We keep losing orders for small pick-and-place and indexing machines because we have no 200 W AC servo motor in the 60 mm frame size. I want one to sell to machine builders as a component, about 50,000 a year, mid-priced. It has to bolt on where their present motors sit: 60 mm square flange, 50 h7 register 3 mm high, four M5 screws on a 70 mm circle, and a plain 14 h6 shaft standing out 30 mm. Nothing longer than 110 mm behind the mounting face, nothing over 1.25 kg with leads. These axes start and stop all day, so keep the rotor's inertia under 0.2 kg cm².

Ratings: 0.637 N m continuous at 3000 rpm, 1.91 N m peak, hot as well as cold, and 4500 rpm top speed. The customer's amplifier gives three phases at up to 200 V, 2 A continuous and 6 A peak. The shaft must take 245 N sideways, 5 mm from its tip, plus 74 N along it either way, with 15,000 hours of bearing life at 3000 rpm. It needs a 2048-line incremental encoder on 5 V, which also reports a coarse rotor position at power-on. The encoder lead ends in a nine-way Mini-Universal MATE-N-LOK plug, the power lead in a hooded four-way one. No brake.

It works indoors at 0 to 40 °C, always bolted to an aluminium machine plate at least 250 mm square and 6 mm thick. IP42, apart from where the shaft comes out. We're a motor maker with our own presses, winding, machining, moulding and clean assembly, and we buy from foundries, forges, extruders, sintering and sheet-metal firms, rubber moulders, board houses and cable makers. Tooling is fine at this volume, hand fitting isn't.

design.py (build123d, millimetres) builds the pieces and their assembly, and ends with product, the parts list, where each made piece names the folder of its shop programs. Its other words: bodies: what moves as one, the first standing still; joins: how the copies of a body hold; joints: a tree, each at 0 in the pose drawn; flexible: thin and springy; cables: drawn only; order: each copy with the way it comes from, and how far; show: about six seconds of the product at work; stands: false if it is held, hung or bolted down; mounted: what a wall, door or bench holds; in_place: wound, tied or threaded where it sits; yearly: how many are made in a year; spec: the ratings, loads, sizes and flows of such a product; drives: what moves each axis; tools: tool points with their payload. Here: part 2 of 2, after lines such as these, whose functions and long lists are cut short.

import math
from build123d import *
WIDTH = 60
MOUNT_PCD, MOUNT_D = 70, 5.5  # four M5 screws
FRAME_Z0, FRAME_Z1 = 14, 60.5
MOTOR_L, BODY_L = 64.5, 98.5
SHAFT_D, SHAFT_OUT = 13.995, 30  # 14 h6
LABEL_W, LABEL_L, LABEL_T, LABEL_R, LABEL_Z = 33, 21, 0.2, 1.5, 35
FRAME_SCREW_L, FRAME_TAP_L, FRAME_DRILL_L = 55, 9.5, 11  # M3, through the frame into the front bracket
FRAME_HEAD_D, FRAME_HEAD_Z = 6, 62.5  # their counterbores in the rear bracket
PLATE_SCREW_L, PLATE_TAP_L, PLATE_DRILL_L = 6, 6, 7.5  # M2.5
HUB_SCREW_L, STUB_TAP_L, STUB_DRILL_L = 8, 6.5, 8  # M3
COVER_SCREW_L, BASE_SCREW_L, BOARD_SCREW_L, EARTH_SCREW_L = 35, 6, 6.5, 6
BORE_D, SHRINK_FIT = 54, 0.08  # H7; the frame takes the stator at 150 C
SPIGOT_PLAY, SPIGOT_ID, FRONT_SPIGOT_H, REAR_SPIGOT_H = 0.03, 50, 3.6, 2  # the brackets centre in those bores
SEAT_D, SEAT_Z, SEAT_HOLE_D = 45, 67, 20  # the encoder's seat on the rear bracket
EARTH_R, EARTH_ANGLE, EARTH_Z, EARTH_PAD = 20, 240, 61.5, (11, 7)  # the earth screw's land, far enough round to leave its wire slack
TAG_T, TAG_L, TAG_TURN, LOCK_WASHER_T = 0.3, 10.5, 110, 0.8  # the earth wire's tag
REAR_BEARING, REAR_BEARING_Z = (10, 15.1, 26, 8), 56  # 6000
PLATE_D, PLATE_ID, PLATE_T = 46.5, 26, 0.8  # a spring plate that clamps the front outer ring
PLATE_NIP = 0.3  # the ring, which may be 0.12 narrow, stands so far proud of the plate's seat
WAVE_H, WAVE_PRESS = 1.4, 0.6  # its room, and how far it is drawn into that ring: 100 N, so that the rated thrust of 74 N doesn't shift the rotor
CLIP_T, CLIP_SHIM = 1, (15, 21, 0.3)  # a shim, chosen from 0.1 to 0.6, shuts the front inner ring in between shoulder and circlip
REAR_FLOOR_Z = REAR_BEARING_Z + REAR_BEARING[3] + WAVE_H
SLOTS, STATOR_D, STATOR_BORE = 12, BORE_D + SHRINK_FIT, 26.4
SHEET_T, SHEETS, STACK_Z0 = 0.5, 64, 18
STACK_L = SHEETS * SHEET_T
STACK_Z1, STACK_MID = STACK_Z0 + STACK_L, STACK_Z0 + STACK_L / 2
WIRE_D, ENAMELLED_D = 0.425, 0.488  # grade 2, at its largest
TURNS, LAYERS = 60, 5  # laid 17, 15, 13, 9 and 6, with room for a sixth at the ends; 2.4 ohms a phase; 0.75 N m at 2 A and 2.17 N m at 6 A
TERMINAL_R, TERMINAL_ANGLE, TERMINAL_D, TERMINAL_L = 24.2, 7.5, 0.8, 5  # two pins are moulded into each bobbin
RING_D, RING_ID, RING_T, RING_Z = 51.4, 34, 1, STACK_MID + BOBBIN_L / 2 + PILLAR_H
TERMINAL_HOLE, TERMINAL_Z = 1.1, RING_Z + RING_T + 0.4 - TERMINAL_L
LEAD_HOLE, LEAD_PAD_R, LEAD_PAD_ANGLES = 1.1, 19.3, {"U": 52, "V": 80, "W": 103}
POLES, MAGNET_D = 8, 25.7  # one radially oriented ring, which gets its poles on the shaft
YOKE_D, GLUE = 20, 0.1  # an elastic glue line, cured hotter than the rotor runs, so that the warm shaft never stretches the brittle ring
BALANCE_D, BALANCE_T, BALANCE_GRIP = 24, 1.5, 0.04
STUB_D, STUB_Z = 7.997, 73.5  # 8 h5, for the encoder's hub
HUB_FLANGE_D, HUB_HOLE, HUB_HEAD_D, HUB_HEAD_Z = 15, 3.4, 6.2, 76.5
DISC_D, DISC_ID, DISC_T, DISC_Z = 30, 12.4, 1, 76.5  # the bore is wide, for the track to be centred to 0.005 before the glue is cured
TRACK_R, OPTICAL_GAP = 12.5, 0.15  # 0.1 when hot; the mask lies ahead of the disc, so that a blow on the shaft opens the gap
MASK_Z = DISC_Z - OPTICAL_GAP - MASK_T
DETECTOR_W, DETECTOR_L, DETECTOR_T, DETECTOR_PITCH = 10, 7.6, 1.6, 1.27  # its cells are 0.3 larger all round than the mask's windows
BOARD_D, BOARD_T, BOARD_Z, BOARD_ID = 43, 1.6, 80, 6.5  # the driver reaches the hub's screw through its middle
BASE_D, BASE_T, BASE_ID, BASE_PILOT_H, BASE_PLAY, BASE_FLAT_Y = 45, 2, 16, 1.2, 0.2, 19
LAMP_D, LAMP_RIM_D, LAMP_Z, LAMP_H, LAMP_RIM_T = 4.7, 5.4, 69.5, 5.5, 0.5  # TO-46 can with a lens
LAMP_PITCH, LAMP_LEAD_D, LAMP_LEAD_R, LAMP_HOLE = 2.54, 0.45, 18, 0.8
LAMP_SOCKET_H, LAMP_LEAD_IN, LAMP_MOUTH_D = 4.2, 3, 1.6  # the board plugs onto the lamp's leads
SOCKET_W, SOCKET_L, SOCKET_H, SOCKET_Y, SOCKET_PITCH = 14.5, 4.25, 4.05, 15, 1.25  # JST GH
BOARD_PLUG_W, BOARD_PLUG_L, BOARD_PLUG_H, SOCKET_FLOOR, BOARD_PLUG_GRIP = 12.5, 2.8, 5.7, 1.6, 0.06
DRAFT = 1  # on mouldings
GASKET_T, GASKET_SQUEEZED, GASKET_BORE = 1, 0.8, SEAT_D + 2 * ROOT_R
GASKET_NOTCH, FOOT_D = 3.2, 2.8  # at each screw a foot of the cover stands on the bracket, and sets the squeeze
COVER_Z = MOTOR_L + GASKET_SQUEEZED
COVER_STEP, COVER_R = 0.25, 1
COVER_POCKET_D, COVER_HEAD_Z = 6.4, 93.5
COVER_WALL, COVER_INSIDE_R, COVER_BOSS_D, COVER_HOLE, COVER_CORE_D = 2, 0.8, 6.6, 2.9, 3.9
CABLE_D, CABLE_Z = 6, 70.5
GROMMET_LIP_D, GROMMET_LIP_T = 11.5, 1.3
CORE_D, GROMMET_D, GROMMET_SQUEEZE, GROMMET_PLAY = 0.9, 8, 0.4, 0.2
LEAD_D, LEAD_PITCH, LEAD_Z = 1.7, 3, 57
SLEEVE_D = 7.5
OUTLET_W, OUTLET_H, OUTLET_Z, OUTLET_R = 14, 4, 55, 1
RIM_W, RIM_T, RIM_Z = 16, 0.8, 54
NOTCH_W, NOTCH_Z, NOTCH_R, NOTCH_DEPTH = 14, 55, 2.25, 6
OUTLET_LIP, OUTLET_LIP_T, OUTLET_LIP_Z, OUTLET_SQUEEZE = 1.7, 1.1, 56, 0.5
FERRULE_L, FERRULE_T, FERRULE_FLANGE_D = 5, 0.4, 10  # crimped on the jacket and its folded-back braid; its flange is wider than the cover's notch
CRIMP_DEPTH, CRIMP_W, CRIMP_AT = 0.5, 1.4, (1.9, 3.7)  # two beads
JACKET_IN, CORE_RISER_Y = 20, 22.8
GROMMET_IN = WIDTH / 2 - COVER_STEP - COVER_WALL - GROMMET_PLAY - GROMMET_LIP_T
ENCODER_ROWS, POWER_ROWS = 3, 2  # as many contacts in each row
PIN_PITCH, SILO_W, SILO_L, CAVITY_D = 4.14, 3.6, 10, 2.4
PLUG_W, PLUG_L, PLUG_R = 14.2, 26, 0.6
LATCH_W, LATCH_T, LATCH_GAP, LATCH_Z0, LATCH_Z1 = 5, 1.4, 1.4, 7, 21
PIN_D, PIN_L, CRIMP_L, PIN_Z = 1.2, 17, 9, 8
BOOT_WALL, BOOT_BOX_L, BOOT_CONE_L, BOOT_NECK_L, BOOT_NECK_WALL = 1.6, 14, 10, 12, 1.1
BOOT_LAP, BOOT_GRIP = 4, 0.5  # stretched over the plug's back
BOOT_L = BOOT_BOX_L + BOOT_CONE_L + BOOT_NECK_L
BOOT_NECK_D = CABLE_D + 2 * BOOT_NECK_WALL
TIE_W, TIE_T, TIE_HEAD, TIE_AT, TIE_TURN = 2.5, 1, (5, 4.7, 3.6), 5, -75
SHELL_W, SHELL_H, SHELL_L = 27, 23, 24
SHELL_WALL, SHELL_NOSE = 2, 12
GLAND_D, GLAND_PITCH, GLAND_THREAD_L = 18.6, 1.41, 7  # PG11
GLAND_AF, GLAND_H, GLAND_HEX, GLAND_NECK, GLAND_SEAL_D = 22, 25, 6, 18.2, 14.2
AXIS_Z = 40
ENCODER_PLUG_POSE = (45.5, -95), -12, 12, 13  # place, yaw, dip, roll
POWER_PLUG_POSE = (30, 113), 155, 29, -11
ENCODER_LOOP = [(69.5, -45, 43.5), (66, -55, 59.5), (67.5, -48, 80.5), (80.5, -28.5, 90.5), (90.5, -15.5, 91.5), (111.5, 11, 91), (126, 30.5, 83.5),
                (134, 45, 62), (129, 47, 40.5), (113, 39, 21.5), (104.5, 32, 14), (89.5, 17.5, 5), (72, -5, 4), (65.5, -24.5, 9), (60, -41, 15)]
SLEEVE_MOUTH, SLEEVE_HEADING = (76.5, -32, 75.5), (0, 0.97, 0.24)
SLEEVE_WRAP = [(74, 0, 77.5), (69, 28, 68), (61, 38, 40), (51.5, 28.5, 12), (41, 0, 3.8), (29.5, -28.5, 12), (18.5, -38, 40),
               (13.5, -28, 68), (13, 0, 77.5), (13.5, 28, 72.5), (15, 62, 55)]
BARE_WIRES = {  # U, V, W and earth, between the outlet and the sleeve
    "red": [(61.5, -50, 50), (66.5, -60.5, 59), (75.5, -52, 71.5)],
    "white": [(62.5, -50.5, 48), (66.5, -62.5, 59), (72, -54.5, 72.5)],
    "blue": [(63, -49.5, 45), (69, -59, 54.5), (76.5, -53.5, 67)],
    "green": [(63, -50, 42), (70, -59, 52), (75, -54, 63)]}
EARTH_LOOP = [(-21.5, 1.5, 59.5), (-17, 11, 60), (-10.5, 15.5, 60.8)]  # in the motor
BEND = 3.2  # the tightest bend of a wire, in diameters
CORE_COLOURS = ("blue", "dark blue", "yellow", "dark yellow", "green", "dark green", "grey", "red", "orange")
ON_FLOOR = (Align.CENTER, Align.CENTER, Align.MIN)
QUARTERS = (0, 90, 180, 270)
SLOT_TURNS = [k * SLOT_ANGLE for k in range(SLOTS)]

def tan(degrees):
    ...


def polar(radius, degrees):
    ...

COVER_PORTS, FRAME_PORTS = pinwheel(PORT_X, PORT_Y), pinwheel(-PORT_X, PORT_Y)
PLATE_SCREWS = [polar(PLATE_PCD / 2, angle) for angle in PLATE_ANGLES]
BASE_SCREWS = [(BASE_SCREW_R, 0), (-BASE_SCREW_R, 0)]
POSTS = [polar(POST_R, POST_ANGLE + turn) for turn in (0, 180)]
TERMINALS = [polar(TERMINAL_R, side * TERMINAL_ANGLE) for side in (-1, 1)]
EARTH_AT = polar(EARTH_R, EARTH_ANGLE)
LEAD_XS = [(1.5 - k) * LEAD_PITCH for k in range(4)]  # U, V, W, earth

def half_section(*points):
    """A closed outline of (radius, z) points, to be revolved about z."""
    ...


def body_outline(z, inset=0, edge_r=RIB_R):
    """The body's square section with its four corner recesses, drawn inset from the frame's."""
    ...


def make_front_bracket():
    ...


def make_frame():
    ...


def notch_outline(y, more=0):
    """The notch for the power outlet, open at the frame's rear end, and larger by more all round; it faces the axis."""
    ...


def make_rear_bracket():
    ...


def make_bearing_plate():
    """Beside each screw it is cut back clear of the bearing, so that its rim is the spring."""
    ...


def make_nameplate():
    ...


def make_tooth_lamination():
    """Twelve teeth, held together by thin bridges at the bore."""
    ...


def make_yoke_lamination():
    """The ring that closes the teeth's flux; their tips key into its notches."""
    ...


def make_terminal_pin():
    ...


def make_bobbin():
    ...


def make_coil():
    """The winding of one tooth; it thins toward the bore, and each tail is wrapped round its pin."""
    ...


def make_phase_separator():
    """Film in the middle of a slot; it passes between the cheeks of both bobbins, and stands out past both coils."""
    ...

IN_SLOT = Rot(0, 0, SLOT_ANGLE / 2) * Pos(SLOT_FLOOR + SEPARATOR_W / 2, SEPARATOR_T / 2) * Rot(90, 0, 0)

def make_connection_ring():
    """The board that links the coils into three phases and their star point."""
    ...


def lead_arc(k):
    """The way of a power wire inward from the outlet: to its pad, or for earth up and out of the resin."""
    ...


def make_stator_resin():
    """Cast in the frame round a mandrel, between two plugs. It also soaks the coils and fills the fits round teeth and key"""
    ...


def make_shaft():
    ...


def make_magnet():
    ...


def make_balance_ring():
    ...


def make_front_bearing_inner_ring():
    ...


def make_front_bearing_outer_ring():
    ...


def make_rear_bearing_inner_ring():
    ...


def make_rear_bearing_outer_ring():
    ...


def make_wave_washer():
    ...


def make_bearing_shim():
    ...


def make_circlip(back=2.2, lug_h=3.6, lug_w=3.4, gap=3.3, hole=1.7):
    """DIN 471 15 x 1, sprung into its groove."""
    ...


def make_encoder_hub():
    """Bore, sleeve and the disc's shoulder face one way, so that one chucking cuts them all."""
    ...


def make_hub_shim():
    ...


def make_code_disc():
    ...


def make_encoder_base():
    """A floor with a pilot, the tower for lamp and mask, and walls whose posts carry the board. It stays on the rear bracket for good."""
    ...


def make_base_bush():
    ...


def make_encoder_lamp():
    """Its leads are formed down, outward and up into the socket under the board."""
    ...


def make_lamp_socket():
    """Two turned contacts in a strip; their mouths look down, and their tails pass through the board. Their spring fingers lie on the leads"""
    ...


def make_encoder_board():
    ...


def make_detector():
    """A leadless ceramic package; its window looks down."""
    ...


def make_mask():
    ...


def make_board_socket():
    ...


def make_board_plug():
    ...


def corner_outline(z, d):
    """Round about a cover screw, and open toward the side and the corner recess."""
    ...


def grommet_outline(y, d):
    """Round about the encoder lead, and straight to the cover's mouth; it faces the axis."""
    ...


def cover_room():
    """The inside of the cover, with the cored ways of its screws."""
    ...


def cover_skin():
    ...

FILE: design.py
def grommet_notch():
    """It widens toward the cover's mouth, for draft."""
    r, flare = GROMMET_D / 2, (CABLE_Z - COVER_Z) * tan(2 * DRAFT)
    with BuildPart() as notch:
        with BuildSketch(Plane.XZ.offset(-WIDTH / 2)):
            with BuildLine():
                Polyline((r, CABLE_Z), (r + flare, COVER_Z), (-r - flare, COVER_Z), (-r, CABLE_Z))
                ThreePointArc((-r, CABLE_Z), (0, CABLE_Z + r), (r, CABLE_Z))
            make_face()
        extrude(amount=2 * COVER_WALL, dir=(0, -1, 0))
    return notch.part


def make_encoder_cover():
    with BuildPart() as cover:
        add(cover_skin())
        add(cover_room(), mode=Mode.SUBTRACT)
        add(grommet_notch(), mode=Mode.SUBTRACT)
        with BuildSketch(Plane.XY.offset(COVER_Z)):  # feet
            with PolarLocations(0, 4):
                add(corner_outline(0, FOOT_D))
            add(body_outline(0, COVER_STEP), mode=Mode.INTERSECT)
            with Locations(*COVER_PORTS):
                Circle(COVER_CORE_D / 2, mode=Mode.SUBTRACT)
        extrude(amount=-GASKET_SQUEEZED)
    return cover.part


def make_cover_gasket():
    """It centres on the encoder's seat, and passes inside the cover's screws."""
    with BuildPart() as gasket:
        with BuildSketch():
            add(body_outline(0, COVER_STEP))
            Circle(GASKET_BORE / 2, mode=Mode.SUBTRACT)
            with PolarLocations(0, 4):
                add(corner_outline(0, GASKET_NOTCH), mode=Mode.SUBTRACT)
        extrude(amount=GASKET_T)
    return gasket.part


def make_encoder_grommet():
    outside = WIDTH / 2 - COVER_STEP
    with BuildPart() as grommet:
        extrude(grommet_outline(outside + GROMMET_LIP_T, GROMMET_LIP_D), amount=GROMMET_LIP_T)
        fillet(grommet.faces().sort_by(Axis.Y)[-1].edges().filter_by(lambda e: e.center().Z > COVER_Z + 0.1), 0.8)
        extrude(grommet_outline(outside, GROMMET_D + GROMMET_SQUEEZE), amount=COVER_WALL + GROMMET_PLAY)  # squeezed by the notch, so that it grips the lead
        extrude(grommet_outline(GROMMET_IN + GROMMET_LIP_T, GROMMET_LIP_D), amount=GROMMET_LIP_T)
        with BuildSketch(Plane.XZ):
            with Locations((0, CABLE_Z)):
                Circle(CABLE_D / 2)
        extrude(amount=-WIDTH, mode=Mode.SUBTRACT)
    return grommet.part


def make_lead_ferrule():
    """As crimped; its flange is at z = 0."""
    beads = [(CRIMP_DEPTH * k, z + side * CRIMP_W / 2) for z in CRIMP_AT for k, side in ((0, -1), (1, -0.3), (1, 0.3), (0, 1))]
    inside = [(CABLE_D / 2 - depth, z) for depth, z in ((0, FERRULE_T), *beads, (0, FERRULE_L))]
    with BuildPart() as ferrule:
        revolve(half_section((FERRULE_FLANGE_D / 2, FERRULE_T), (FERRULE_FLANGE_D / 2, 0), (CABLE_D / 2, 0), *inside[1:],
                             *[(r + FERRULE_T, z) for r, z in reversed(inside)]), Axis.Z)
    return ferrule.part


def make_power_outlet():
    """It comes on the four wires and goes into the frame's notch with the connection ring; the rear bracket squeezes it there."""
    face, spigot = WIDTH / 2, FRAME_Z1 - REAR_SPIGOT_H
    with BuildPart() as outlet:
        for width, height, z in ((RIM_W, RIM_T, RIM_Z), (OUTLET_W, OUTLET_H, OUTLET_Z)):
            with BuildSketch(Plane.XZ.offset(-face)):
                with Locations((0, z)):
                    RectangleRounded(width, FRAME_Z1 - z, OUTLET_R, align=(Align.CENTER, Align.MIN))
            extrude(amount=-height)
        fillet(outlet.faces().sort_by(Axis.Y)[-1].edges(), OUTLET_R / 2)
        extrude(notch_outline(face, OUTLET_SQUEEZE), amount=NOTCH_DEPTH)
        Cylinder(BORE_D / 2, MOTOR_L, align=ON_FLOOR, mode=Mode.SUBTRACT)
        with BuildSketch(Plane.XY.offset(OUTLET_LIP_Z)):  # a lip inside the bore at each side, under the rear bracket's spigot
            Rectangle(NOTCH_W + 2 * OUTLET_LIP, face, align=(Align.CENTER, Align.MIN))
            Rectangle(NOTCH_W - OUTLET_LIP, face, align=(Align.CENTER, Align.MIN), mode=Mode.SUBTRACT)
            Circle(BORE_D / 2, mode=Mode.INTERSECT)
            Circle(BORE_D / 2 - OUTLET_LIP_T, mode=Mode.SUBTRACT)
        extrude(amount=spigot - OUTLET_LIP_Z)
        with BuildSketch(Plane.XZ):
            with Locations(*[(x, LEAD_Z) for x in LEAD_XS]):
                Circle(LEAD_D / 2)
        extrude(amount=-face - OUTLET_H, mode=Mode.SUBTRACT)
    return outlet.part


# ------------------------------------------------------------------ plugs; z runs from the wires to the nose
def pin_places(rows):
    return [((column - (rows - 1) / 2) * PIN_PITCH, ((rows - 1) / 2 - row) * PIN_PITCH) for row in range(rows) for column in range(rows)]


def plug_insert(rows):
    """A block with a silo for each contact; the top row's bevels key it."""
    width = PLUG_W - (ENCODER_ROWS - rows) * PIN_PITCH
    with BuildPart() as insert:
        Box(width, width, PLUG_L - SILO_L, align=ON_FLOOR)
        fillet(insert.edges().filter_by(Axis.Z), PLUG_R)
        with BuildSketch() as silos:
            with Locations(*pin_places(rows)):
                Rectangle(SILO_W, SILO_W)
            chamfer(silos.vertices().group_by(Axis.Y)[-1], 0.6)
        extrude(amount=PLUG_L)
        with Locations(*pin_places(rows)):
            Hole(CAVITY_D / 2)
    return insert.part


def make_encoder_plug():
    side, out = PLUG_W / 2, PLUG_W / 2 + LATCH_GAP
    with BuildPart() as plug:
        add(plug_insert(ENCODER_ROWS))
        with BuildSketch(Plane.XZ):  # a latch on each side
            Polygon((side, LATCH_Z0 + 4), (out, LATCH_Z0 + 4), (out, LATCH_Z0), (out + LATCH_T, LATCH_Z0), (out + LATCH_T, LATCH_Z1 - 0.6),
                    (out + 0.6, LATCH_Z1), (out - 0.8, LATCH_Z1 - 2), (out, LATCH_Z1 - 2), (out, LATCH_Z0 + 6), (side, LATCH_Z0 + 6), align=None)
            mirror(about=Plane.YZ)
        extrude(amount=LATCH_W / 2, both=True)
    return plug.part


def make_contact():
    with BuildPart() as pin:
        Cylinder(PIN_D / 2, PIN_L, align=ON_FLOOR)
        chamfer(pin.faces().sort_by(Axis.Z)[-1].edges(), 0.4)
        Cylinder(CAVITY_D / 2, CRIMP_L, align=ON_FLOOR)
        Cylinder(LEAD_D / 2 + 0.05, CRIMP_L / 2, align=ON_FLOOR, mode=Mode.SUBTRACT)
    return pin.part


def boot_body(wall, neck_wall):
    """From the mouth at z = 0 back to the neck's end; without walls it is the room inside."""
    cone, neck = -BOOT_BOX_L, -BOOT_BOX_L - BOOT_CONE_L
    mouth, throat_r = PLUG_W - BOOT_GRIP + 2 * BOOT_LAP * tan(DRAFT) + 2 * wall, CABLE_D / 2 + neck_wall + BOOT_NECK_L * tan(DRAFT / 2)
    with BuildPart() as body:
        with BuildSketch():
            RectangleRounded(mouth, mouth, PLUG_R + wall)
        extrude(amount=cone, taper=DRAFT)
        with BuildSketch(Plane.XY.offset(neck)):
            Circle(throat_r)
        extrude(amount=-BOOT_NECK_L, taper=DRAFT / 2)
        with BuildLine(Plane.XY.offset(neck)) as throat:  # an arc for each side and corner of the box
            for turn in QUARTERS:
                CenterArc((0, 0), throat_r, turn - 30, 60)
                CenterArc((0, 0), throat_r, turn + 30, 30)
        loft([body.faces().filter_by(Axis.Z).group_by(Axis.Z)[2][0], Face(throat.wire())])
    return body.part


def make_plug_boot():
    with BuildPart() as boot:
        add(boot_body(BOOT_WALL, BOOT_NECK_WALL))
        add(boot_body(0, 0), mode=Mode.SUBTRACT)
    return boot.part


def make_cable_tie():
    r = BOOT_NECK_D / 2 + TIE_AT * tan(DRAFT / 2)
    with BuildPart() as tie:
        Cylinder(r + TIE_T, TIE_W)
        with Locations((r + TIE_HEAD[2] / 2 + 0.1, 0)):
            Box(TIE_HEAD[2], TIE_HEAD[0], TIE_HEAD[1])
        fillet(tie.faces().sort_by(Axis.X)[-1].edges(), 0.8)
        Hole(r)
    return tie.part


def make_power_plug():
    """A hooded four-way plug; the gland screws into its back."""
    with BuildPart() as plug:
        with BuildSketch():
            RectangleRounded(SHELL_W, SHELL_H, 1.5)
        extrude(amount=SHELL_L)
        chamfer(plug.faces().sort_by(Axis.Z)[0].edges(), 1)
        with Locations((-SHELL_W / 2, -2.5, SHELL_L - 2)):  # latch peg
            Box(6, 3.5, 3)
        with Locations((0, 0, GLAND_THREAD_L)):
            Box(SHELL_W - 2 * SHELL_WALL, SHELL_H - 2 * SHELL_WALL, SHELL_L - GLAND_THREAD_L - SHELL_WALL, align=ON_FLOOR, mode=Mode.SUBTRACT)
        Cylinder(GLAND_D / 2, GLAND_THREAD_L, align=ON_FLOOR, mode=Mode.SUBTRACT)
        with Locations((0, 0, SHELL_L + SHELL_NOSE - PLUG_L)):
            add(plug_insert(POWER_ROWS))
            with Locations(*pin_places(POWER_ROWS)):
                Cylinder(CAVITY_D / 2, PLUG_L, align=ON_FLOOR, mode=Mode.SUBTRACT)
        with Locations((0, 0, GLAND_THREAD_L)):  # room for the wires to spread
            Box(PLUG_W, PLUG_W, SHELL_L + SHELL_NOSE - PLUG_L + PIN_Z - GLAND_THREAD_L, align=ON_FLOOR, mode=Mode.SUBTRACT)
    return plug.part


def gland_hexagon(z, height):
    with BuildPart() as hexagon:
        with Locations((0, 0, z)):
            Cylinder(0.578 * GLAND_AF, height, align=ON_FLOOR)
        chamfer(hexagon.faces().sort_by(Axis.Z)[-1].edges(), 1.1)
        with BuildSketch(Plane.XY.offset(z)):
            RegularPolygon(GLAND_AF / 2, 6, major_radius=False)
        extrude(amount=height, mode=Mode.INTERSECT)
    return hexagon.part


def make_gland_body():
    r, top, way = GLAND_D / 2, 0.66 * GLAND_H, SLEEVE_D / 2 + 1.5
    with BuildPart() as body:
        add(gland_hexagon(1, GLAND_HEX - 1))
        revolve(half_section((0, -GLAND_THREAD_L), (r - 0.7, -GLAND_THREAD_L), (r, 0.7 - GLAND_THREAD_L), (r, 1.5), (GLAND_NECK / 2, 1.5), (GLAND_NECK / 2, top), (0, top)), Axis.Z)
        revolve(half_section((0, -GLAND_H), (way, -GLAND_H), (way, GLAND_HEX), (GLAND_SEAL_D / 2, GLAND_HEX), (GLAND_SEAL_D / 2, top), (0, top)), Axis.Z, mode=Mode.SUBTRACT)
    return body.part


def make_gland_seal():
    r = GLAND_SEAL_D / 2 - 0.05
    with BuildPart() as seal:
        revolve(half_section((SLEEVE_D / 2, GLAND_HEX), (r, GLAND_HEX), (r, 0.7 * GLAND_H), (r - 1.5, 0.93 * GLAND_H), (SLEEVE_D / 2, 0.93 * GLAND_H)), Axis.Z)
        with BuildSketch():  # the ring under the hexagon
            Circle(GLAND_AF / 2)
            Circle(GLAND_D / 2 + 0.1, mode=Mode.SUBTRACT)
        extrude(amount=1)
    return seal.part


def make_gland_nut():
    low, mouth, dome = GLAND_HEX + 1, GLAND_SEAL_D / 2 - 1.4, 0.48 * GLAND_AF
    with BuildPart() as nut:
        add(gland_hexagon(low, 0.64 * GLAND_H - low))
        with BuildSketch(Plane.XZ):
            with BuildLine():
                Polyline((mouth + 0.5, GLAND_H), (0, GLAND_H), (0, low), (dome, low), (dome, 0.7 * GLAND_H))
                RadiusArc((dome, 0.7 * GLAND_H), (mouth + 0.5, GLAND_H), -0.42 * GLAND_AF)
            make_face()
        revolve(axis=Axis.Z)
        revolve(half_section((0, low), (GLAND_NECK / 2 + 0.05, low), (GLAND_NECK / 2 + 0.05, 0.67 * GLAND_H), (GLAND_SEAL_D / 2, 0.7 * GLAND_H + 0.1),
                             (mouth, 0.93 * GLAND_H), (mouth, GLAND_H), (0, GLAND_H)), Axis.Z, mode=Mode.SUBTRACT)
    return nut.part


# ------------------------------------------------------------------ screws and the earth tag
def screw(size, length, head_d, head_h, key=0):
    """A pan head with a cross recess, or a button head with a socket for that key."""
    with BuildPart() as part:
        Cylinder(head_d / 2, head_h, align=ON_FLOOR)
        fillet(part.faces().sort_by(Axis.Z)[-1].edges(), head_h * (0.85 if key else 0.55))
        Cylinder(size / 2, length, align=(Align.CENTER, Align.CENTER, Align.MAX))
        chamfer(part.faces().sort_by(Axis.Z)[0].edges(), 0.12 * size)
        with BuildSketch(Plane.XY.offset(head_h)):
            if key:
                RegularPolygon(key / 2, 6, major_radius=False)
            else:
                Rectangle(size, size / 4)
                Rectangle(size / 4, size)
        extrude(amount=-0.6 * head_h, mode=Mode.SUBTRACT)
    return part.part


def make_frame_screw():
    return screw(3, FRAME_SCREW_L, 5.5, 2)


def make_plate_screw():
    return screw(2.5, PLATE_SCREW_L, 4.7, 1.4, key=1.5)


def make_cover_screw():
    return screw(2.5, COVER_SCREW_L, 4.5, 1.7)


def make_base_screw():
    return screw(2.5, BASE_SCREW_L, 5, 2.1)


def make_board_screw():
    return screw(2.2, BOARD_SCREW_L, 4.2, 1.8)


def make_hub_screw():
    return screw(3, HUB_SCREW_L, 5.6, 2.4)


def make_earth_screw():
    return screw(3, EARTH_SCREW_L, 5.6, 2.4)


def make_earth_washer():
    """DIN 127 B for M3, pressed flat."""
    with BuildPart() as washer:
        with BuildSketch():
            Circle(6.2 / 2)
            Circle(3.1 / 2, mode=Mode.SUBTRACT)
            Rectangle(6.2, 0.4, align=(Align.MIN, Align.CENTER), mode=Mode.SUBTRACT)
        extrude(amount=LOCK_WASHER_T)
    return washer.part


def make_earth_tag():
    with BuildPart() as tag:
        with BuildSketch():
            Circle(5.5 / 2)
            with Locations((TAG_L / 2, 0)):
                SlotCenterToCenter(TAG_L, 3)
            Circle(3.2 / 2, mode=Mode.SUBTRACT)
            with Locations((TAG_L, 0)):
                Circle(1.4 / 2, mode=Mode.SUBTRACT)
        extrude(amount=TAG_T)
    return tag.part


# ------------------------------------------------------------------ places
def lying(place, yaw, dip, roll, length, half_width, half_height):
    edge = half_height * math.cos(math.radians(roll)) + half_width * abs(math.sin(math.radians(roll)))
    height = length * math.sin(math.radians(dip)) + edge * math.cos(math.radians(dip))
    return Pos(*place, height) * Rot(0, 0, yaw) * Rot(90 + dip, 0, 0) * Rot(0, 0, roll)


WORLD, FLIP = Location(), Rot(180, 0, 0)
MOTOR = Plane((0, 0, AXIS_Z), x_dir=(0, 0, 1), z_dir=(1, 0, 0)).location
ENCODER_PLUG = lying(*ENCODER_PLUG_POSE, PLUG_L, PIN_PITCH + SILO_W / 2, PIN_PITCH + SILO_W / 2)
POWER_PLUG = lying(*POWER_PLUG_POSE, SHELL_L, SHELL_W / 2, SHELL_H / 2)
GLAND = POWER_PLUG * FLIP
POWER_PIN_Z = SHELL_L + SHELL_NOSE - PLUG_L + PIN_Z
EARTH_TAG = Pos(*EARTH_AT, EARTH_Z) * Rot(0, 0, EARTH_ANGLE - TAG_TURN) * FLIP


def at(z, x=0, y=0, turn=0):
    """A place in the motor, turned about the shaft."""
    return MOTOR * Rot(0, 0, turn) * Pos(x, y, z)


# ------------------------------------------------------------------ leads
def point(place, *xyz):
    return list((place * Pos(*xyz)).position)


def direction(place, *xyz):
    return list((place * Pos(*xyz)).position - place.position)


def free_run(before, points, after):
    """Stations of a cable between two held ones, each heading from its last neighbour to its next."""
    line = [Vector(*p) for p in (before[1], *points, after[1])]
    headings = [((b - a).normalized() / (b - a).length + (c - b).normalized() / (c - b).length).normalized() for a, b, c in zip(line, line[1:], line[2:])]
    return [before, *[["frame", list(p), list(heading)] for p, heading in zip(points, headings)], after]


def held(place, xyz, heading):
    return ["frame", point(place, *xyz), direction(place, *heading)]


def wire(d, colour, stations):
    return {"d": d, "finish": f"{colour} plastic", "through": stations}


OUT, IN, REAR, FRONT = (0, 1, 0), (0, -1, 0), (0, 0, 1), (0, 0, -1)
JACKET_OUT = BOOT_LAP - BOOT_BOX_L - BOOT_CONE_L
TAG_EYE = point(EARTH_TAG, TAG_L, 0, TAG_T + LEAD_D / 2)


def power_wire(k, colour):
    """From its pad or tag, through resin and outlet into the sleeve; and from the gland to its contact."""
    way = lead_arc(k)
    inside = [held(MOTOR, way @ 1, -(way % 1))]
    if k == len(LEAD_PAD_ANGLES):  # the earth wire runs round the bearing boss, over the resin
        inside = free_run(held(MOTOR, TAG_EYE, direction(EARTH_TAG, 1, 0, 0)), [point(MOTOR, *place) for place in EARTH_LOOP], inside[0])
    entry, leaving = (held(MOTOR, (LEAD_XS[k], y, LEAD_Z), OUT) for y in (BORE_D / 2, WIDTH / 2 + OUTLET_H))
    across, up = ((1, 1), (-1, 1), (1, -1), (-1, -1))[k]
    mouth = held(WORLD, Vector(SLEEVE_MOUTH) + Vector(across, 0, up), SLEEVE_HEADING)
    px, py = pin_places(POWER_ROWS)[k]
    in_plug = [(px / 2, py / 2, 0), (px, py, POWER_PIN_Z - 2), (px, py, POWER_PIN_Z + 3)]
    return [wire(LEAD_D, colour, [*inside, entry, *free_run(leaving, BARE_WIRES[colour], mouth)]),
            wire(LEAD_D, colour, [held(POWER_PLUG, place, REAR) for place in in_plug])]


def encoder_core(k, colour):
    """From the jacket's end up to the board's plug; and from its other end to the contact."""
    place, top, bend = k - (len(CORE_COLOURS) - 1) / 2, BOARD_Z + BOARD_T + SOCKET_FLOOR + BOARD_PLUG_H, BEND * CORE_D
    x, bunched, z = place * SOCKET_PITCH, place * CORE_D / 2, CABLE_Z + (k % 2 - 0.5) * CORE_D
    in_cover = [((bunched, JACKET_IN, z), IN), ((bunched, JACKET_IN - bend, z + bend), REAR), ((bunched, CORE_RISER_Y, BOARD_Z + BOARD_T), REAR),
                ((x, CORE_RISER_Y, top), REAR), ((x, (CORE_RISER_Y + SOCKET_Y) / 2, top + (CORE_RISER_Y - SOCKET_Y) / 2), IN),
                ((x, SOCKET_Y, top), FRONT), ((x, SOCKET_Y, top - 1.5), FRONT)]
    px, py = pin_places(ENCODER_ROWS)[k]
    in_boot = [(px / 3, py / 3, JACKET_OUT), (px, py, -2), (px, py, PIN_Z + 3)]
    return [wire(CORE_D, colour, [held(MOTOR, *station) for station in in_cover]),
            wire(CORE_D, colour, [held(ENCODER_PLUG, station, REAR) for station in in_boot])]


CABLES = [
    {"d": CABLE_D, "finish": "black rubber", "through": [
        held(MOTOR, (0, JACKET_IN, CABLE_Z), OUT),
        *free_run(held(MOTOR, (0, WIDTH / 2 + GROMMET_LIP_T, CABLE_Z), OUT), ENCODER_LOOP, held(ENCODER_PLUG, (0, 0, BOOT_LAP - BOOT_L), REAR)),
        held(ENCODER_PLUG, (0, 0, JACKET_OUT), REAR)]},
    {"d": SLEEVE_D, "finish": "black plastic", "through": [
        *free_run(held(WORLD, SLEEVE_MOUTH, SLEEVE_HEADING), SLEEVE_WRAP, held(POWER_PLUG, (0, 0, -GLAND_H), REAR)), held(POWER_PLUG, (0, 0, 0), REAR)]},
    *[cable for k, colour in enumerate(BARE_WIRES) for cable in power_wire(k, colour)],
    *[cable for k, colour in enumerate(CORE_COLOURS) for cable in encoder_core(k, colour)]]

if __name__ == "__main__":
    tooth_sheet, yoke_sheet = make_tooth_lamination(), make_yoke_lamination()
    bobbin, terminal_pin, coil, separator = make_bobbin(), make_terminal_pin(), make_coil(), make_phase_separator()
    balance_ring, contact = make_balance_ring(), make_contact()
    assembly = Compound(children=[
        MOTOR * make_front_bracket(),  # Front bracket-1
        MOTOR * make_frame(),  # Frame-1
        MOTOR * make_rear_bracket(),  # Rear bracket-1
        *[at(FRAME_HEAD_Z, x, y) * make_frame_screw() for x, y in FRAME_PORTS],  # Frame screw
        at(PLATE_NIP - PLATE_T) * make_bearing_plate(),  # Bearing plate-1
        *[at(PLATE_NIP - PLATE_T, x, y) * FLIP * make_plate_screw() for x, y in PLATE_SCREWS],  # Plate screw
        at(LABEL_Z, y=WIDTH / 2) * Rot(-90, 0, 0) * make_nameplate(),  # Nameplate-1
        *[at(STACK_Z0 + k * SHEET_T) * tooth_sheet for k in range(SHEETS)],  # Tooth lamination
        *[at(STACK_Z0 + k * SHEET_T) * yoke_sheet for k in range(SHEETS)],  # Yoke lamination
        *[at(STACK_MID, turn=turn) * bobbin for turn in SLOT_TURNS],  # Bobbin
        *[at(TERMINAL_Z, x, y, turn) * terminal_pin for turn in SLOT_TURNS for x, y in TERMINALS],  # Terminal pin
        *[at(STACK_MID, turn=turn) * coil for turn in SLOT_TURNS],  # Coil
        *[at(STACK_MID, turn=turn) * IN_SLOT * separator for turn in SLOT_TURNS],  # Phase separator
        at(RING_Z) * make_connection_ring(),  # Connection ring-1
        MOTOR * make_stator_resin(),  # Stator resin-1
        MOTOR * make_power_outlet(),  # Power outlet-1
        MOTOR * EARTH_TAG * make_earth_tag(),  # Earth tag-1
        at(EARTH_Z - TAG_T, *EARTH_AT) * FLIP * make_earth_washer(),  # Earth washer-1
        at(EARTH_Z - TAG_T - LOCK_WASHER_T, *EARTH_AT) * FLIP * make_earth_screw(),  # Earth screw-1
        MOTOR * make_shaft(),  # Shaft-1
        at(STACK_Z0) * make_magnet(),  # Magnet-1
        at(STACK_Z0 - BALANCE_T) * balance_ring,  # Balance ring-1
        at(STACK_Z1 + BALANCE_T) * FLIP * balance_ring,  # Balance ring-2
        MOTOR * make_front_bearing_inner_ring(),  # Front bearing inner ring-1
        MOTOR * make_front_bearing_outer_ring(),  # Front bearing outer ring-1
        MOTOR * FLIP * make_bearing_shim(),  # Bearing shim-1
        at(-CLIP_SHIM[2]) * FLIP * make_circlip(),  # Circlip-1
        at(REAR_BEARING_Z) * make_rear_bearing_inner_ring(),  # Rear bearing inner ring-1
        at(REAR_BEARING_Z) * make_rear_bearing_outer_ring(),  # Rear bearing outer ring-1
        at(REAR_FLOOR_Z - WAVE_H - WAVE_PRESS) * make_wave_washer(),  # Wave washer-1
        MOTOR * make_encoder_base(),  # Encoder base-1
        *[at(SEAT_Z, x, y) * make_base_bush() for x, y in BASE_SCREWS],  # Base bush
        *[at(SEAT_Z + BASE_T, x, y) * make_base_screw() for x, y in BASE_SCREWS],  # Base screw
        at(LAMP_Z, y=-TRACK_R) * make_encoder_lamp(),  # Encoder lamp-1
        at(STUB_Z) * make_hub_shim(),  # Hub shim-1
        MOTOR * make_encoder_hub(),  # Encoder hub-1
        at(DISC_Z) * make_code_disc(),  # Code disc-1
        at(HUB_HEAD_Z) * make_hub_screw(),  # Hub screw-1
        at(BOARD_Z) * make_encoder_board(),  # Encoder board-1
        at(BOARD_Z - DETECTOR_T, y=-TRACK_R) * make_detector(),  # Detector-1
        at(BOARD_Z - LAMP_SOCKET_H, y=-LAMP_LEAD_R) * make_lamp_socket(),  # Lamp socket-1
        at(MASK_Z, y=-TRACK_R) * make_mask(),  # Mask-1
        at(BOARD_Z + BOARD_T, y=SOCKET_Y) * make_board_socket(),  # Board socket-1
        at(BOARD_Z + BOARD_T + SOCKET_FLOOR, y=SOCKET_Y) * make_board_plug(),  # Board plug-1
        *[at(BOARD_Z + BOARD_T, x, y) * make_board_screw() for x, y in POSTS],  # Board screw
        at(MOTOR_L) * make_cover_gasket(),  # Cover gasket-1
        at(CABLE_Z, y=GROMMET_IN) * Rot(90, 0, 0) * make_lead_ferrule(),  # Lead ferrule-1
        MOTOR * make_encoder_grommet(),  # Encoder grommet-1
        MOTOR * make_encoder_cover(),  # Encoder cover-1
        *[at(COVER_HEAD_Z, x, y) * make_cover_screw() for x, y in COVER_PORTS],  # Cover screw
        ENCODER_PLUG * make_encoder_plug(),  # Encoder plug-1
        *[ENCODER_PLUG * Pos(x, y, PIN_Z) * contact for x, y in pin_places(ENCODER_ROWS)],  # Encoder contact
        ENCODER_PLUG * Pos(0, 0, BOOT_LAP) * make_plug_boot(),  # Plug boot-1
        ENCODER_PLUG * Pos(0, 0, BOOT_LAP - BOOT_L + TIE_AT) * Rot(0, 0, TIE_TURN) * make_cable_tie(),  # Cable tie-1
        POWER_PLUG * make_power_plug(),  # Power plug-1
        *[POWER_PLUG * Pos(x, y, POWER_PIN_Z) * contact for x, y in pin_places(POWER_ROWS)],  # Power contact
        GLAND * make_gland_body(),  # Gland body-1
        GLAND * make_gland_seal(),  # Gland seal-1
        GLAND * make_gland_nut(),  # Gland nut-1
    ])

def copies(name, count):
    return [f"{name}-{k + 1}" for k in range(count)]


def put(*names, way=(1, 0, 0), travel=60, **more):
    return {"put": list(names), "from": list(way), "travel": travel, **more}


def outward(turn):
    return direction(MOTOR, *polar(1, turn), 0)


TEETH, YOKES = copies("Tooth lamination", SHEETS), copies("Yoke lamination", SHEETS)
BOBBINS, COILS, SEPARATORS = copies("Bobbin", SLOTS), copies("Coil", SLOTS), copies("Phase separator", SLOTS)
PINS = [copies("Terminal pin", 2 * SLOTS)[2 * k:2 * k + 2] for k in range(SLOTS)]
AHEAD = (-1, 0, 0)
ENCODER_PLUG_NAME = "Mini-Universal MATE-N-LOK plug, 9 ways, with crimp pins, 600 V 4 A"
POWER_PLUG_NAME = "hooded MATE-N-LOK power plug, 4 ways, with crimp pins, PG11 entry, 600 V 9 A"
GLAND_NAME = f"nylon dome gland, PG11 thread, tightened on {SLEEVE_D} mm"

product = {
    "name": "AC servo motor, 200 W, 60 mm flange",
    "yearly": 50000,
    "pieces": {
        "Front bracket": {"folder": "front_bracket", "material": "aluminium A380", "finish": "black paint"},
        "Frame": {"folder": "frame", "material": "aluminium 6063-T6", "finish": "black paint"},
        "Rear bracket": {"folder": "rear_bracket", "material": "aluminium A380", "finish": "black paint"},
        "Bearing plate": {"folder": "bearing_plate", "material": "spring steel", "finish": "zinc steel", "flexible": True},
        "Nameplate": {"folder": "nameplate", "material": "PET", "finish": "#cfcbcb plastic"},
        "Tooth lamination": {"folder": "tooth_lamination", "material": "electrical steel M400-50A", "finish": "steel"},
        "Yoke lamination": {"folder": "yoke_lamination", "material": "electrical steel M400-50A", "finish": "steel"},
        "Bobbin": {"folder": "bobbin", "material": "PBT-GF30 V0", "finish": "white plastic"},
        "Terminal pin": {"bought": f"bobbin terminal pin {TERMINAL_D} x {TERMINAL_L}, tinned, 8 A", "material": "brass, tinned", "finish": "tin", "grams": 0.02},
        "Phase separator": {"folder": "phase_separator", "material": "PET", "finish": "white plastic"},
        "Coil": {"bought": f"enamelled copper wire {WIRE_D} mm, grade 2, class F, winding of {TURNS} turns, 2 A", "material": "copper", "finish": "copper", "grams": 6.6},
        "Connection ring": {"folder": "connection_ring", "material": "FR4", "finish": "green plastic"},
        "Stator resin": {"bought": "epoxy potting resin for vacuum casting, mineral filled, class F, 20 kV/mm", "material": "epoxy", "finish": "#b8862d plastic", "grams": 23},
        "Power outlet": {"folder": "power_outlet", "material": "rubber NBR", "finish": "black rubber"},
        "Shaft": {"folder": "shaft", "material": "steel C45", "finish": "bright steel"},
        "Magnet": {"bought": f"ring magnet NdFeB N42SH, radially oriented, {MAGNET_D:g} x {YOKE_D + 2 * GLUE:g} x {STACK_L:g}, {POLES} poles, 150 C", "material": "neodymium", "finish": "nickel", "grams": 47.6},
        "Balance ring": {"folder": "balance_ring", "material": "brass C360", "finish": "brass"},
        "Front bearing inner ring": {"bought": "BEARING 6202"},
        "Front bearing outer ring": {"bought": "BEARING 6202"},
        "Rear bearing inner ring": {"bought": "BEARING 6000"},
        "Rear bearing outer ring": {"bought": "BEARING 6000"},
        "Circlip": {"bought": "shaft circlip DIN 471 15 x 1, groove 14.3 x 1.1", "material": "spring steel", "finish": "blackened spring steel", "grams": 0.718},
        "Bearing shim": {"bought": "shim ring 15 x 21 x 0.3, steel, DIN 988", "material": "steel strip, cold rolled", "finish": "steel", "grams": 0.4},
        "Wave washer": {"bought": "wave spring washer for bearing 6000, 25.6 x 21.4 x 0.5, 2 high, 100 N at 1.4", "material": "spring steel", "finish": "bright steel", "grams": 0.61, "flexible": True},
        "Earth tag": {"bought": "solder tag M3, straight", "material": "brass, tinned", "finish": "tinned", "grams": 0.105},
        "Earth washer": {"bought": "spring lock washer M3, DIN 127 B, 3.1 x 6.2 x 0.8", "material": "zinc steel", "finish": "zinc steel", "grams": 0.114},
        "Hub shim": {"bought": "shim ring 3 x 6 x 0.5, steel, DIN 988", "material": "steel strip, cold rolled", "finish": "steel", "grams": 0.083},
        "Encoder base": {"folder": "encoder_base", "material": "PBT-GF30", "finish": "black plastic"},
        "Base bush": {"bought": "compression limiter for M2.5, 2.7 x 4 x 2, knurled", "material": "steel", "finish": "zinc steel", "grams": 0.11},
        "Encoder hub": {"folder": "encoder_hub", "material": "aluminium 6061-T6", "finish": "aluminium"},
        "Code disc": {"bought": "code disc, chrome on glass, 30 x 12.4 x 1, 2048 lines, index and three pole tracks", "material": "glass", "finish": "clear", "grams": 1.5},
        "Mask": {"bought": "encoder reticle, chrome on glass, 8 x 6 x 0.5, 2048 lines, A and B windows on one radius", "material": "glass", "finish": "clear", "grams": 0.06},
        "Detector": {"bought": "photodiode array, 9 cells with their amplifiers, 500 kHz, ceramic package, 5 V", "material": "ceramic", "finish": "#b89a5a plastic", "grams": 0.4},
        "Encoder lamp": {"bought": "infrared LED 850 nm, TO-46 with collimating lens, 1.5 V, 50 mA at most", "material": "steel", "finish": "gold", "grams": 0.3},
        "Lamp socket": {"bought": "socket strip with turned contacts, 2 ways, 2.54 pitch, for leads of 0.4 to 0.55, 100 V 1 A", "material": "PCT polyester", "finish": "black plastic", "grams": 0.15},
        "Encoder board": {"folder": "encoder_board", "material": "FR4", "finish": "green plastic"},
        "Board socket": {"bought": "JST GH socket BM09B-GHS-TBT, 9 ways, 50 V 1 A", "material": "PA9T nylon", "finish": "#e8e0c8 plastic", "grams": 0.3},
        "Board plug": {"bought": "JST GH plug GHR-09V-S with contacts, 9 ways, 50 V 1 A", "material": "PBT", "finish": "white plastic", "grams": 0.3},
        "Cover gasket": {"folder": "cover_gasket", "material": "rubber NBR", "finish": "black rubber"},
        "Encoder grommet": {"folder": "encoder_grommet", "material": "rubber NBR", "finish": "black rubber"},
        "Lead ferrule": {"bought": "flanged crimp ferrule for 6 mm cable, 6.8 x 5, flange 10", "material": "brass, tinned", "finish": "tin", "grams": 0.5},
        "Encoder cover": {"folder": "encoder_cover", "material": "PBT-GF30", "finish": "black plastic"},
        "Encoder plug": {"bought": ENCODER_PLUG_NAME, "material": "pa66", "finish": "#e3d9b8 plastic", "grams": 3.5},
        "Encoder contact": {"bought": ENCODER_PLUG_NAME, "material": "brass, tinned", "finish": "tin", "grams": 0.2},
        "Plug boot": {"folder": "plug_boot", "material": "PVC", "finish": "#706666 plastic", "flexible": True},  # a soft grade, 70 Shore A
        "Cable tie": {"bought": "cable tie 2.5 x 100, nylon, 80 N", "material": "pa66", "finish": "natural white nylon", "grams": 0.3, "flexible": True},
        "Power plug": {"bought": POWER_PLUG_NAME, "material": "pa66", "finish": "#d8c4b4 plastic", "grams": 8.2,
                       "threads": [{"male": False, "d": GLAND_D, "pitch": GLAND_PITCH, "from": [0, 0, 0], "to": [0, 0, GLAND_THREAD_L]}]},
        "Power contact": {"bought": POWER_PLUG_NAME, "material": "brass, tinned", "finish": "tin", "grams": 0.2},
        "Gland body": {"bought": GLAND_NAME, "material": "pa6", "finish": "light grey", "grams": 5.4,
                       "threads": [{"male": True, "d": GLAND_D, "pitch": GLAND_PITCH, "from": [0, 0, 1], "to": [0, 0, -GLAND_THREAD_L]}]},
        "Gland seal": {"bought": GLAND_NAME, "material": "rubber", "finish": "black", "grams": 1.5},
        "Gland nut": {"bought": GLAND_NAME, "material": "pa6", "finish": "light grey", "grams": 3.4},
        "Frame screw": {"bought": f"pan head screw JIS B 1111, M3 x {FRAME_SCREW_L}", "material": "steel", "finish": "blackened steel", "grams": 3.3,
                        "threads": [{"male": True, "d": 3, "pitch": 0.5, "from": [0, 0, 0], "to": [0, 0, -FRAME_SCREW_L]}]},
        "Plate screw": {"bought": f"ISO7380 M2.5x{PLATE_SCREW_L}"},
        "Cover screw": {"bought": f"pan head screw JIS B 1111, M2.5 x {COVER_SCREW_L}", "material": "steel", "finish": "blackened steel", "grams": 1.5,
                        "threads": [{"male": True, "d": 2.5, "pitch": 0.45, "from": [0, 0, 0], "to": [0, 0, -COVER_SCREW_L]}]},
        "Base screw": {"bought": f"ISO7045 M2.5x{BASE_SCREW_L}"},
        "Board screw": {"bought": f"TAPPING 2.2x{BOARD_SCREW_L}"},
        "Hub screw": {"bought": f"ISO7045 M3x{HUB_SCREW_L}"},
        "Earth screw": {"bought": f"ISO7045 M3x{EARTH_SCREW_L}"}},
    "bodies": {
        "frame": [],
        "rotor": ["Shaft-1", "Magnet-1", *copies("Balance ring", 2), "Front bearing inner ring-1", "Rear bearing inner ring-1",
                  "Bearing shim-1", "Circlip-1", "Hub shim-1", "Encoder hub-1", "Code disc-1", "Hub screw-1"]},
    "joins": [  # the stator's glue is the sheets' bonding varnish, and the resin
        *[[a, b, "glue"] for stack in (TEETH, YOKES) for a, b in zip(stack, stack[1:])],
        *[[tooth, yoke, "glue"] for tooth, yoke in zip(TEETH, YOKES)],
        *[[yoke, "Frame-1", "press"] for yoke in YOKES],  # the stack is shrunk in as one
        *[[bobbin, pin, "overmould"] for pins, bobbin in zip(PINS, BOBBINS) for pin in pins],
        *[[pin, piece, "solder"] for pins, coil in zip(PINS, COILS) for pin in pins for piece in (coil, "Connection ring-1")],
        *[[piece, "Stator resin-1", "glue"] for piece in (*BOBBINS, *COILS, *SEPARATORS, "Connection ring-1", "Frame-1")],
        ["Magnet-1", "Shaft-1", "glue"],  # neutral, addition-curing silicone adhesive; a jig centres the ring within 0.02 while it cures at 120 C
        *[[ring, "Shaft-1", "press"] for ring in (*copies("Balance ring", 2), "Front bearing inner ring-1", "Rear bearing inner ring-1")],
        ["Circlip-1", "Shaft-1", "snap"],
        ["Nameplate-1", "Frame-1", "glue"],
        ["Code disc-1", "Encoder hub-1", "glue"],
        ["Encoder lamp-1", "Encoder base-1", "glue"],
        ["Mask-1", "Encoder base-1", "glue"],
        *[[bush, "Encoder base-1", "press"] for bush in copies("Base bush", 2)],
        *[[part, "Encoder board-1", "solder"] for part in ("Detector-1", "Board socket-1", "Lamp socket-1")],
        ["Board plug-1", "Board socket-1", "press"],  # its own latch holds it
        ["Plug boot-1", "Encoder plug-1", "press"],
        ["Cable tie-1", "Plug boot-1", "tie"]],
    "joints": [{"name": "shaft", "type": "hinge", "on": "frame", "moves": "rotor", "at": [0, 0, AXIS_Z], "axis": [1, 0, 0]}],
    "drives": [{"joint": "shaft", "by": ["Coil-1", "Magnet-1"], "rated": 0.637, "peak": 1.91, "speed": 27000, "brake": False}],
    "tools": [{"on": "Shaft-1", "at": [5 - SHAFT_OUT, 0, AXIS_Z], "payload_kg": 25}],
    # The electrics. Motor rail: three phases of up to 200 V from the servo amplifier, 2 A rated and 6 A peak, through the power
    # plug (1 U, 2 V, 3 W, 4 earth) and wires of 0.5 mm2 to the connection ring and the twelve coils; earth ends on the rear bracket.
    # Encoder rail: 5 V, 0.11 A from the amplifier, through the encoder plug (1-6 pairs A, B, C; 7 0 V; 8 5 V; 9 shield) and the
    # board's socket; the board feeds the lamp and reads the detector. There is no brake, fan or temperature sensor. The stop button
    # belongs to the machine: its contactor cuts the amplifier, which then shorts the phases. Fuses and current limit are the amplifier's.
    "cables": CABLES,
    "order": [
        {"group": "yoke", "steps": [put(sheet, travel=10) for sheet in YOKES]},
        *[{"group": f"pole {k + 1}", "steps": [put(*pins), put(bobbin, way=AHEAD, travel=10), {"put": [coil], "in_place": "wound"}]}
          for k, (bobbin, pins, coil) in enumerate(zip(BOBBINS, PINS, COILS))],
        {"group": "stator", "steps": [
            *[put(sheet, travel=10) for sheet in TEETH],
            *[put(f"@pole {k + 1}", way=outward(turn), travel=20) for k, turn in enumerate(SLOT_TURNS)],
            put("@yoke", way=AHEAD), put(*SEPARATORS, travel=45)]},
        # the wires are threaded through the outlet and soldered to the ring on the bench; both go in as one when the frame has cooled
        {"group": "wound frame", "steps": [
            put("Frame-1"), put("@stator"), put("Connection ring-1", "Power outlet-1", travel=20), {"put": ["Stator resin-1"], "in_place": "poured"}]},
        # before it takes its bearings, the rotor is magnetised, and balanced to G2.5 by milling the rims of its two rings
        {"group": "rotor", "steps": [
            put("Shaft-1"), put("Balance ring-1", way=AHEAD), put("Magnet-1"), put("Balance ring-2"),
            put("Front bearing inner ring-1", "Front bearing outer ring-1", way=AHEAD), put("Bearing shim-1", way=AHEAD), put("Circlip-1", way=AHEAD),
            put("Rear bearing inner ring-1", "Rear bearing outer ring-1")]},
        {"group": "rear end", "steps": [
            put("Rear bracket-1"), *[put(f"{name}-1", way=AHEAD, travel=20) for name in ("Earth tag", "Earth washer", "Earth screw", "Wave washer")]]},
        {"group": "lamp holder", "steps": [put("Encoder base-1"), put(*copies("Base bush", 2), travel=15), put("Encoder lamp-1", way=AHEAD, travel=25)]},
        # the hub turns on a mandrel under a microscope; the disc is nudged until its track runs true, and the glue is cured by UV light
        {"group": "disc", "steps": [put("Encoder hub-1"), put("Code disc-1", way=AHEAD, travel=20)]},
        {"group": "board", "steps": [
            put("Encoder board-1"), put("Detector-1", "Lamp socket-1", way=AHEAD, travel=10), put("Board socket-1", travel=10)]},
        put("Front bracket-1"), put("@wound frame"),
        put("@rotor", way=AHEAD, travel=90), put("Bearing plate-1", way=AHEAD, travel=40), put(*copies("Plate screw", 3), way=AHEAD, travel=40),
        put("@rear end", travel=30), put(*copies("Frame screw", 4), travel=70),
        put("@lamp holder", travel=20), put(*copies("Base screw", 2), travel=25),
        # a camera finds the axis of the turning stub; the mask's marks are set to it, and its glue is cured by UV light
        put("Mask-1", travel=10),
        put("Hub shim-1", travel=20), put("@disc", travel=20), put("Hub screw-1", travel=20),
        # with the board plugged on, direct current holds the rotor at U; the hub is turned to the index, and its screw tightened through the board
        put("@board", travel=20), put(*copies("Board screw", 2), travel=20), put("Cover gasket-1", travel=40),
        # grommet, ferrule and plug come on the lead; the cover goes on and off over them
        put("Lead ferrule-1", way=outward(90), travel=20), put("Encoder grommet-1", way=outward(90), travel=20), put("Board plug-1", travel=15),
        put("Encoder cover-1", travel=40), put(*copies("Cover screw", 4), travel=45),
        put("Nameplate-1", way=(0, -1, 0), travel=20),
        put("Encoder plug-1", *copies("Encoder contact", 9), way=(0, 0, 1), travel=40),
        put("Plug boot-1", way=direction(ENCODER_PLUG, *FRONT), travel=15), {"put": ["Cable tie-1"], "in_place": "tied"},
        put("Power plug-1", *copies("Power contact", 4), way=(0, 0, 1), travel=40),
        put("Gland body-1", "Gland seal-1", "Gland nut-1", way=direction(POWER_PLUG, *FRONT), travel=20)],
    "show": [
        {"move": {"shaft": 180}, "seconds": 1}, {"move": {"shaft": -180}, "seconds": 1.5}, {"move": {"shaft": 1440}, "seconds": 3.5, "steady": True}],
    "stands": False,
    "mounted": ["Front bracket-1"],
    "spec": {
        "grams": 1130, "volts": 200, "watts": 200, "ip": 42,
        "mates": [["Front bracket-1", f"PCD {MOUNT_PCD}"]],
        "loads": [{"on": "Shaft-1", "newtons": 245, "way": [0, 0, -1], "at": [5 - SHAFT_OUT, 0, AXIS_Z]},
                  {"on": "Shaft-1", "newtons": 74, "way": [1, 0, 0], "at": [-SHAFT_OUT, 0, AXIS_Z]},
                  {"joint": "shaft", "newton_metres": 1.91}]}}
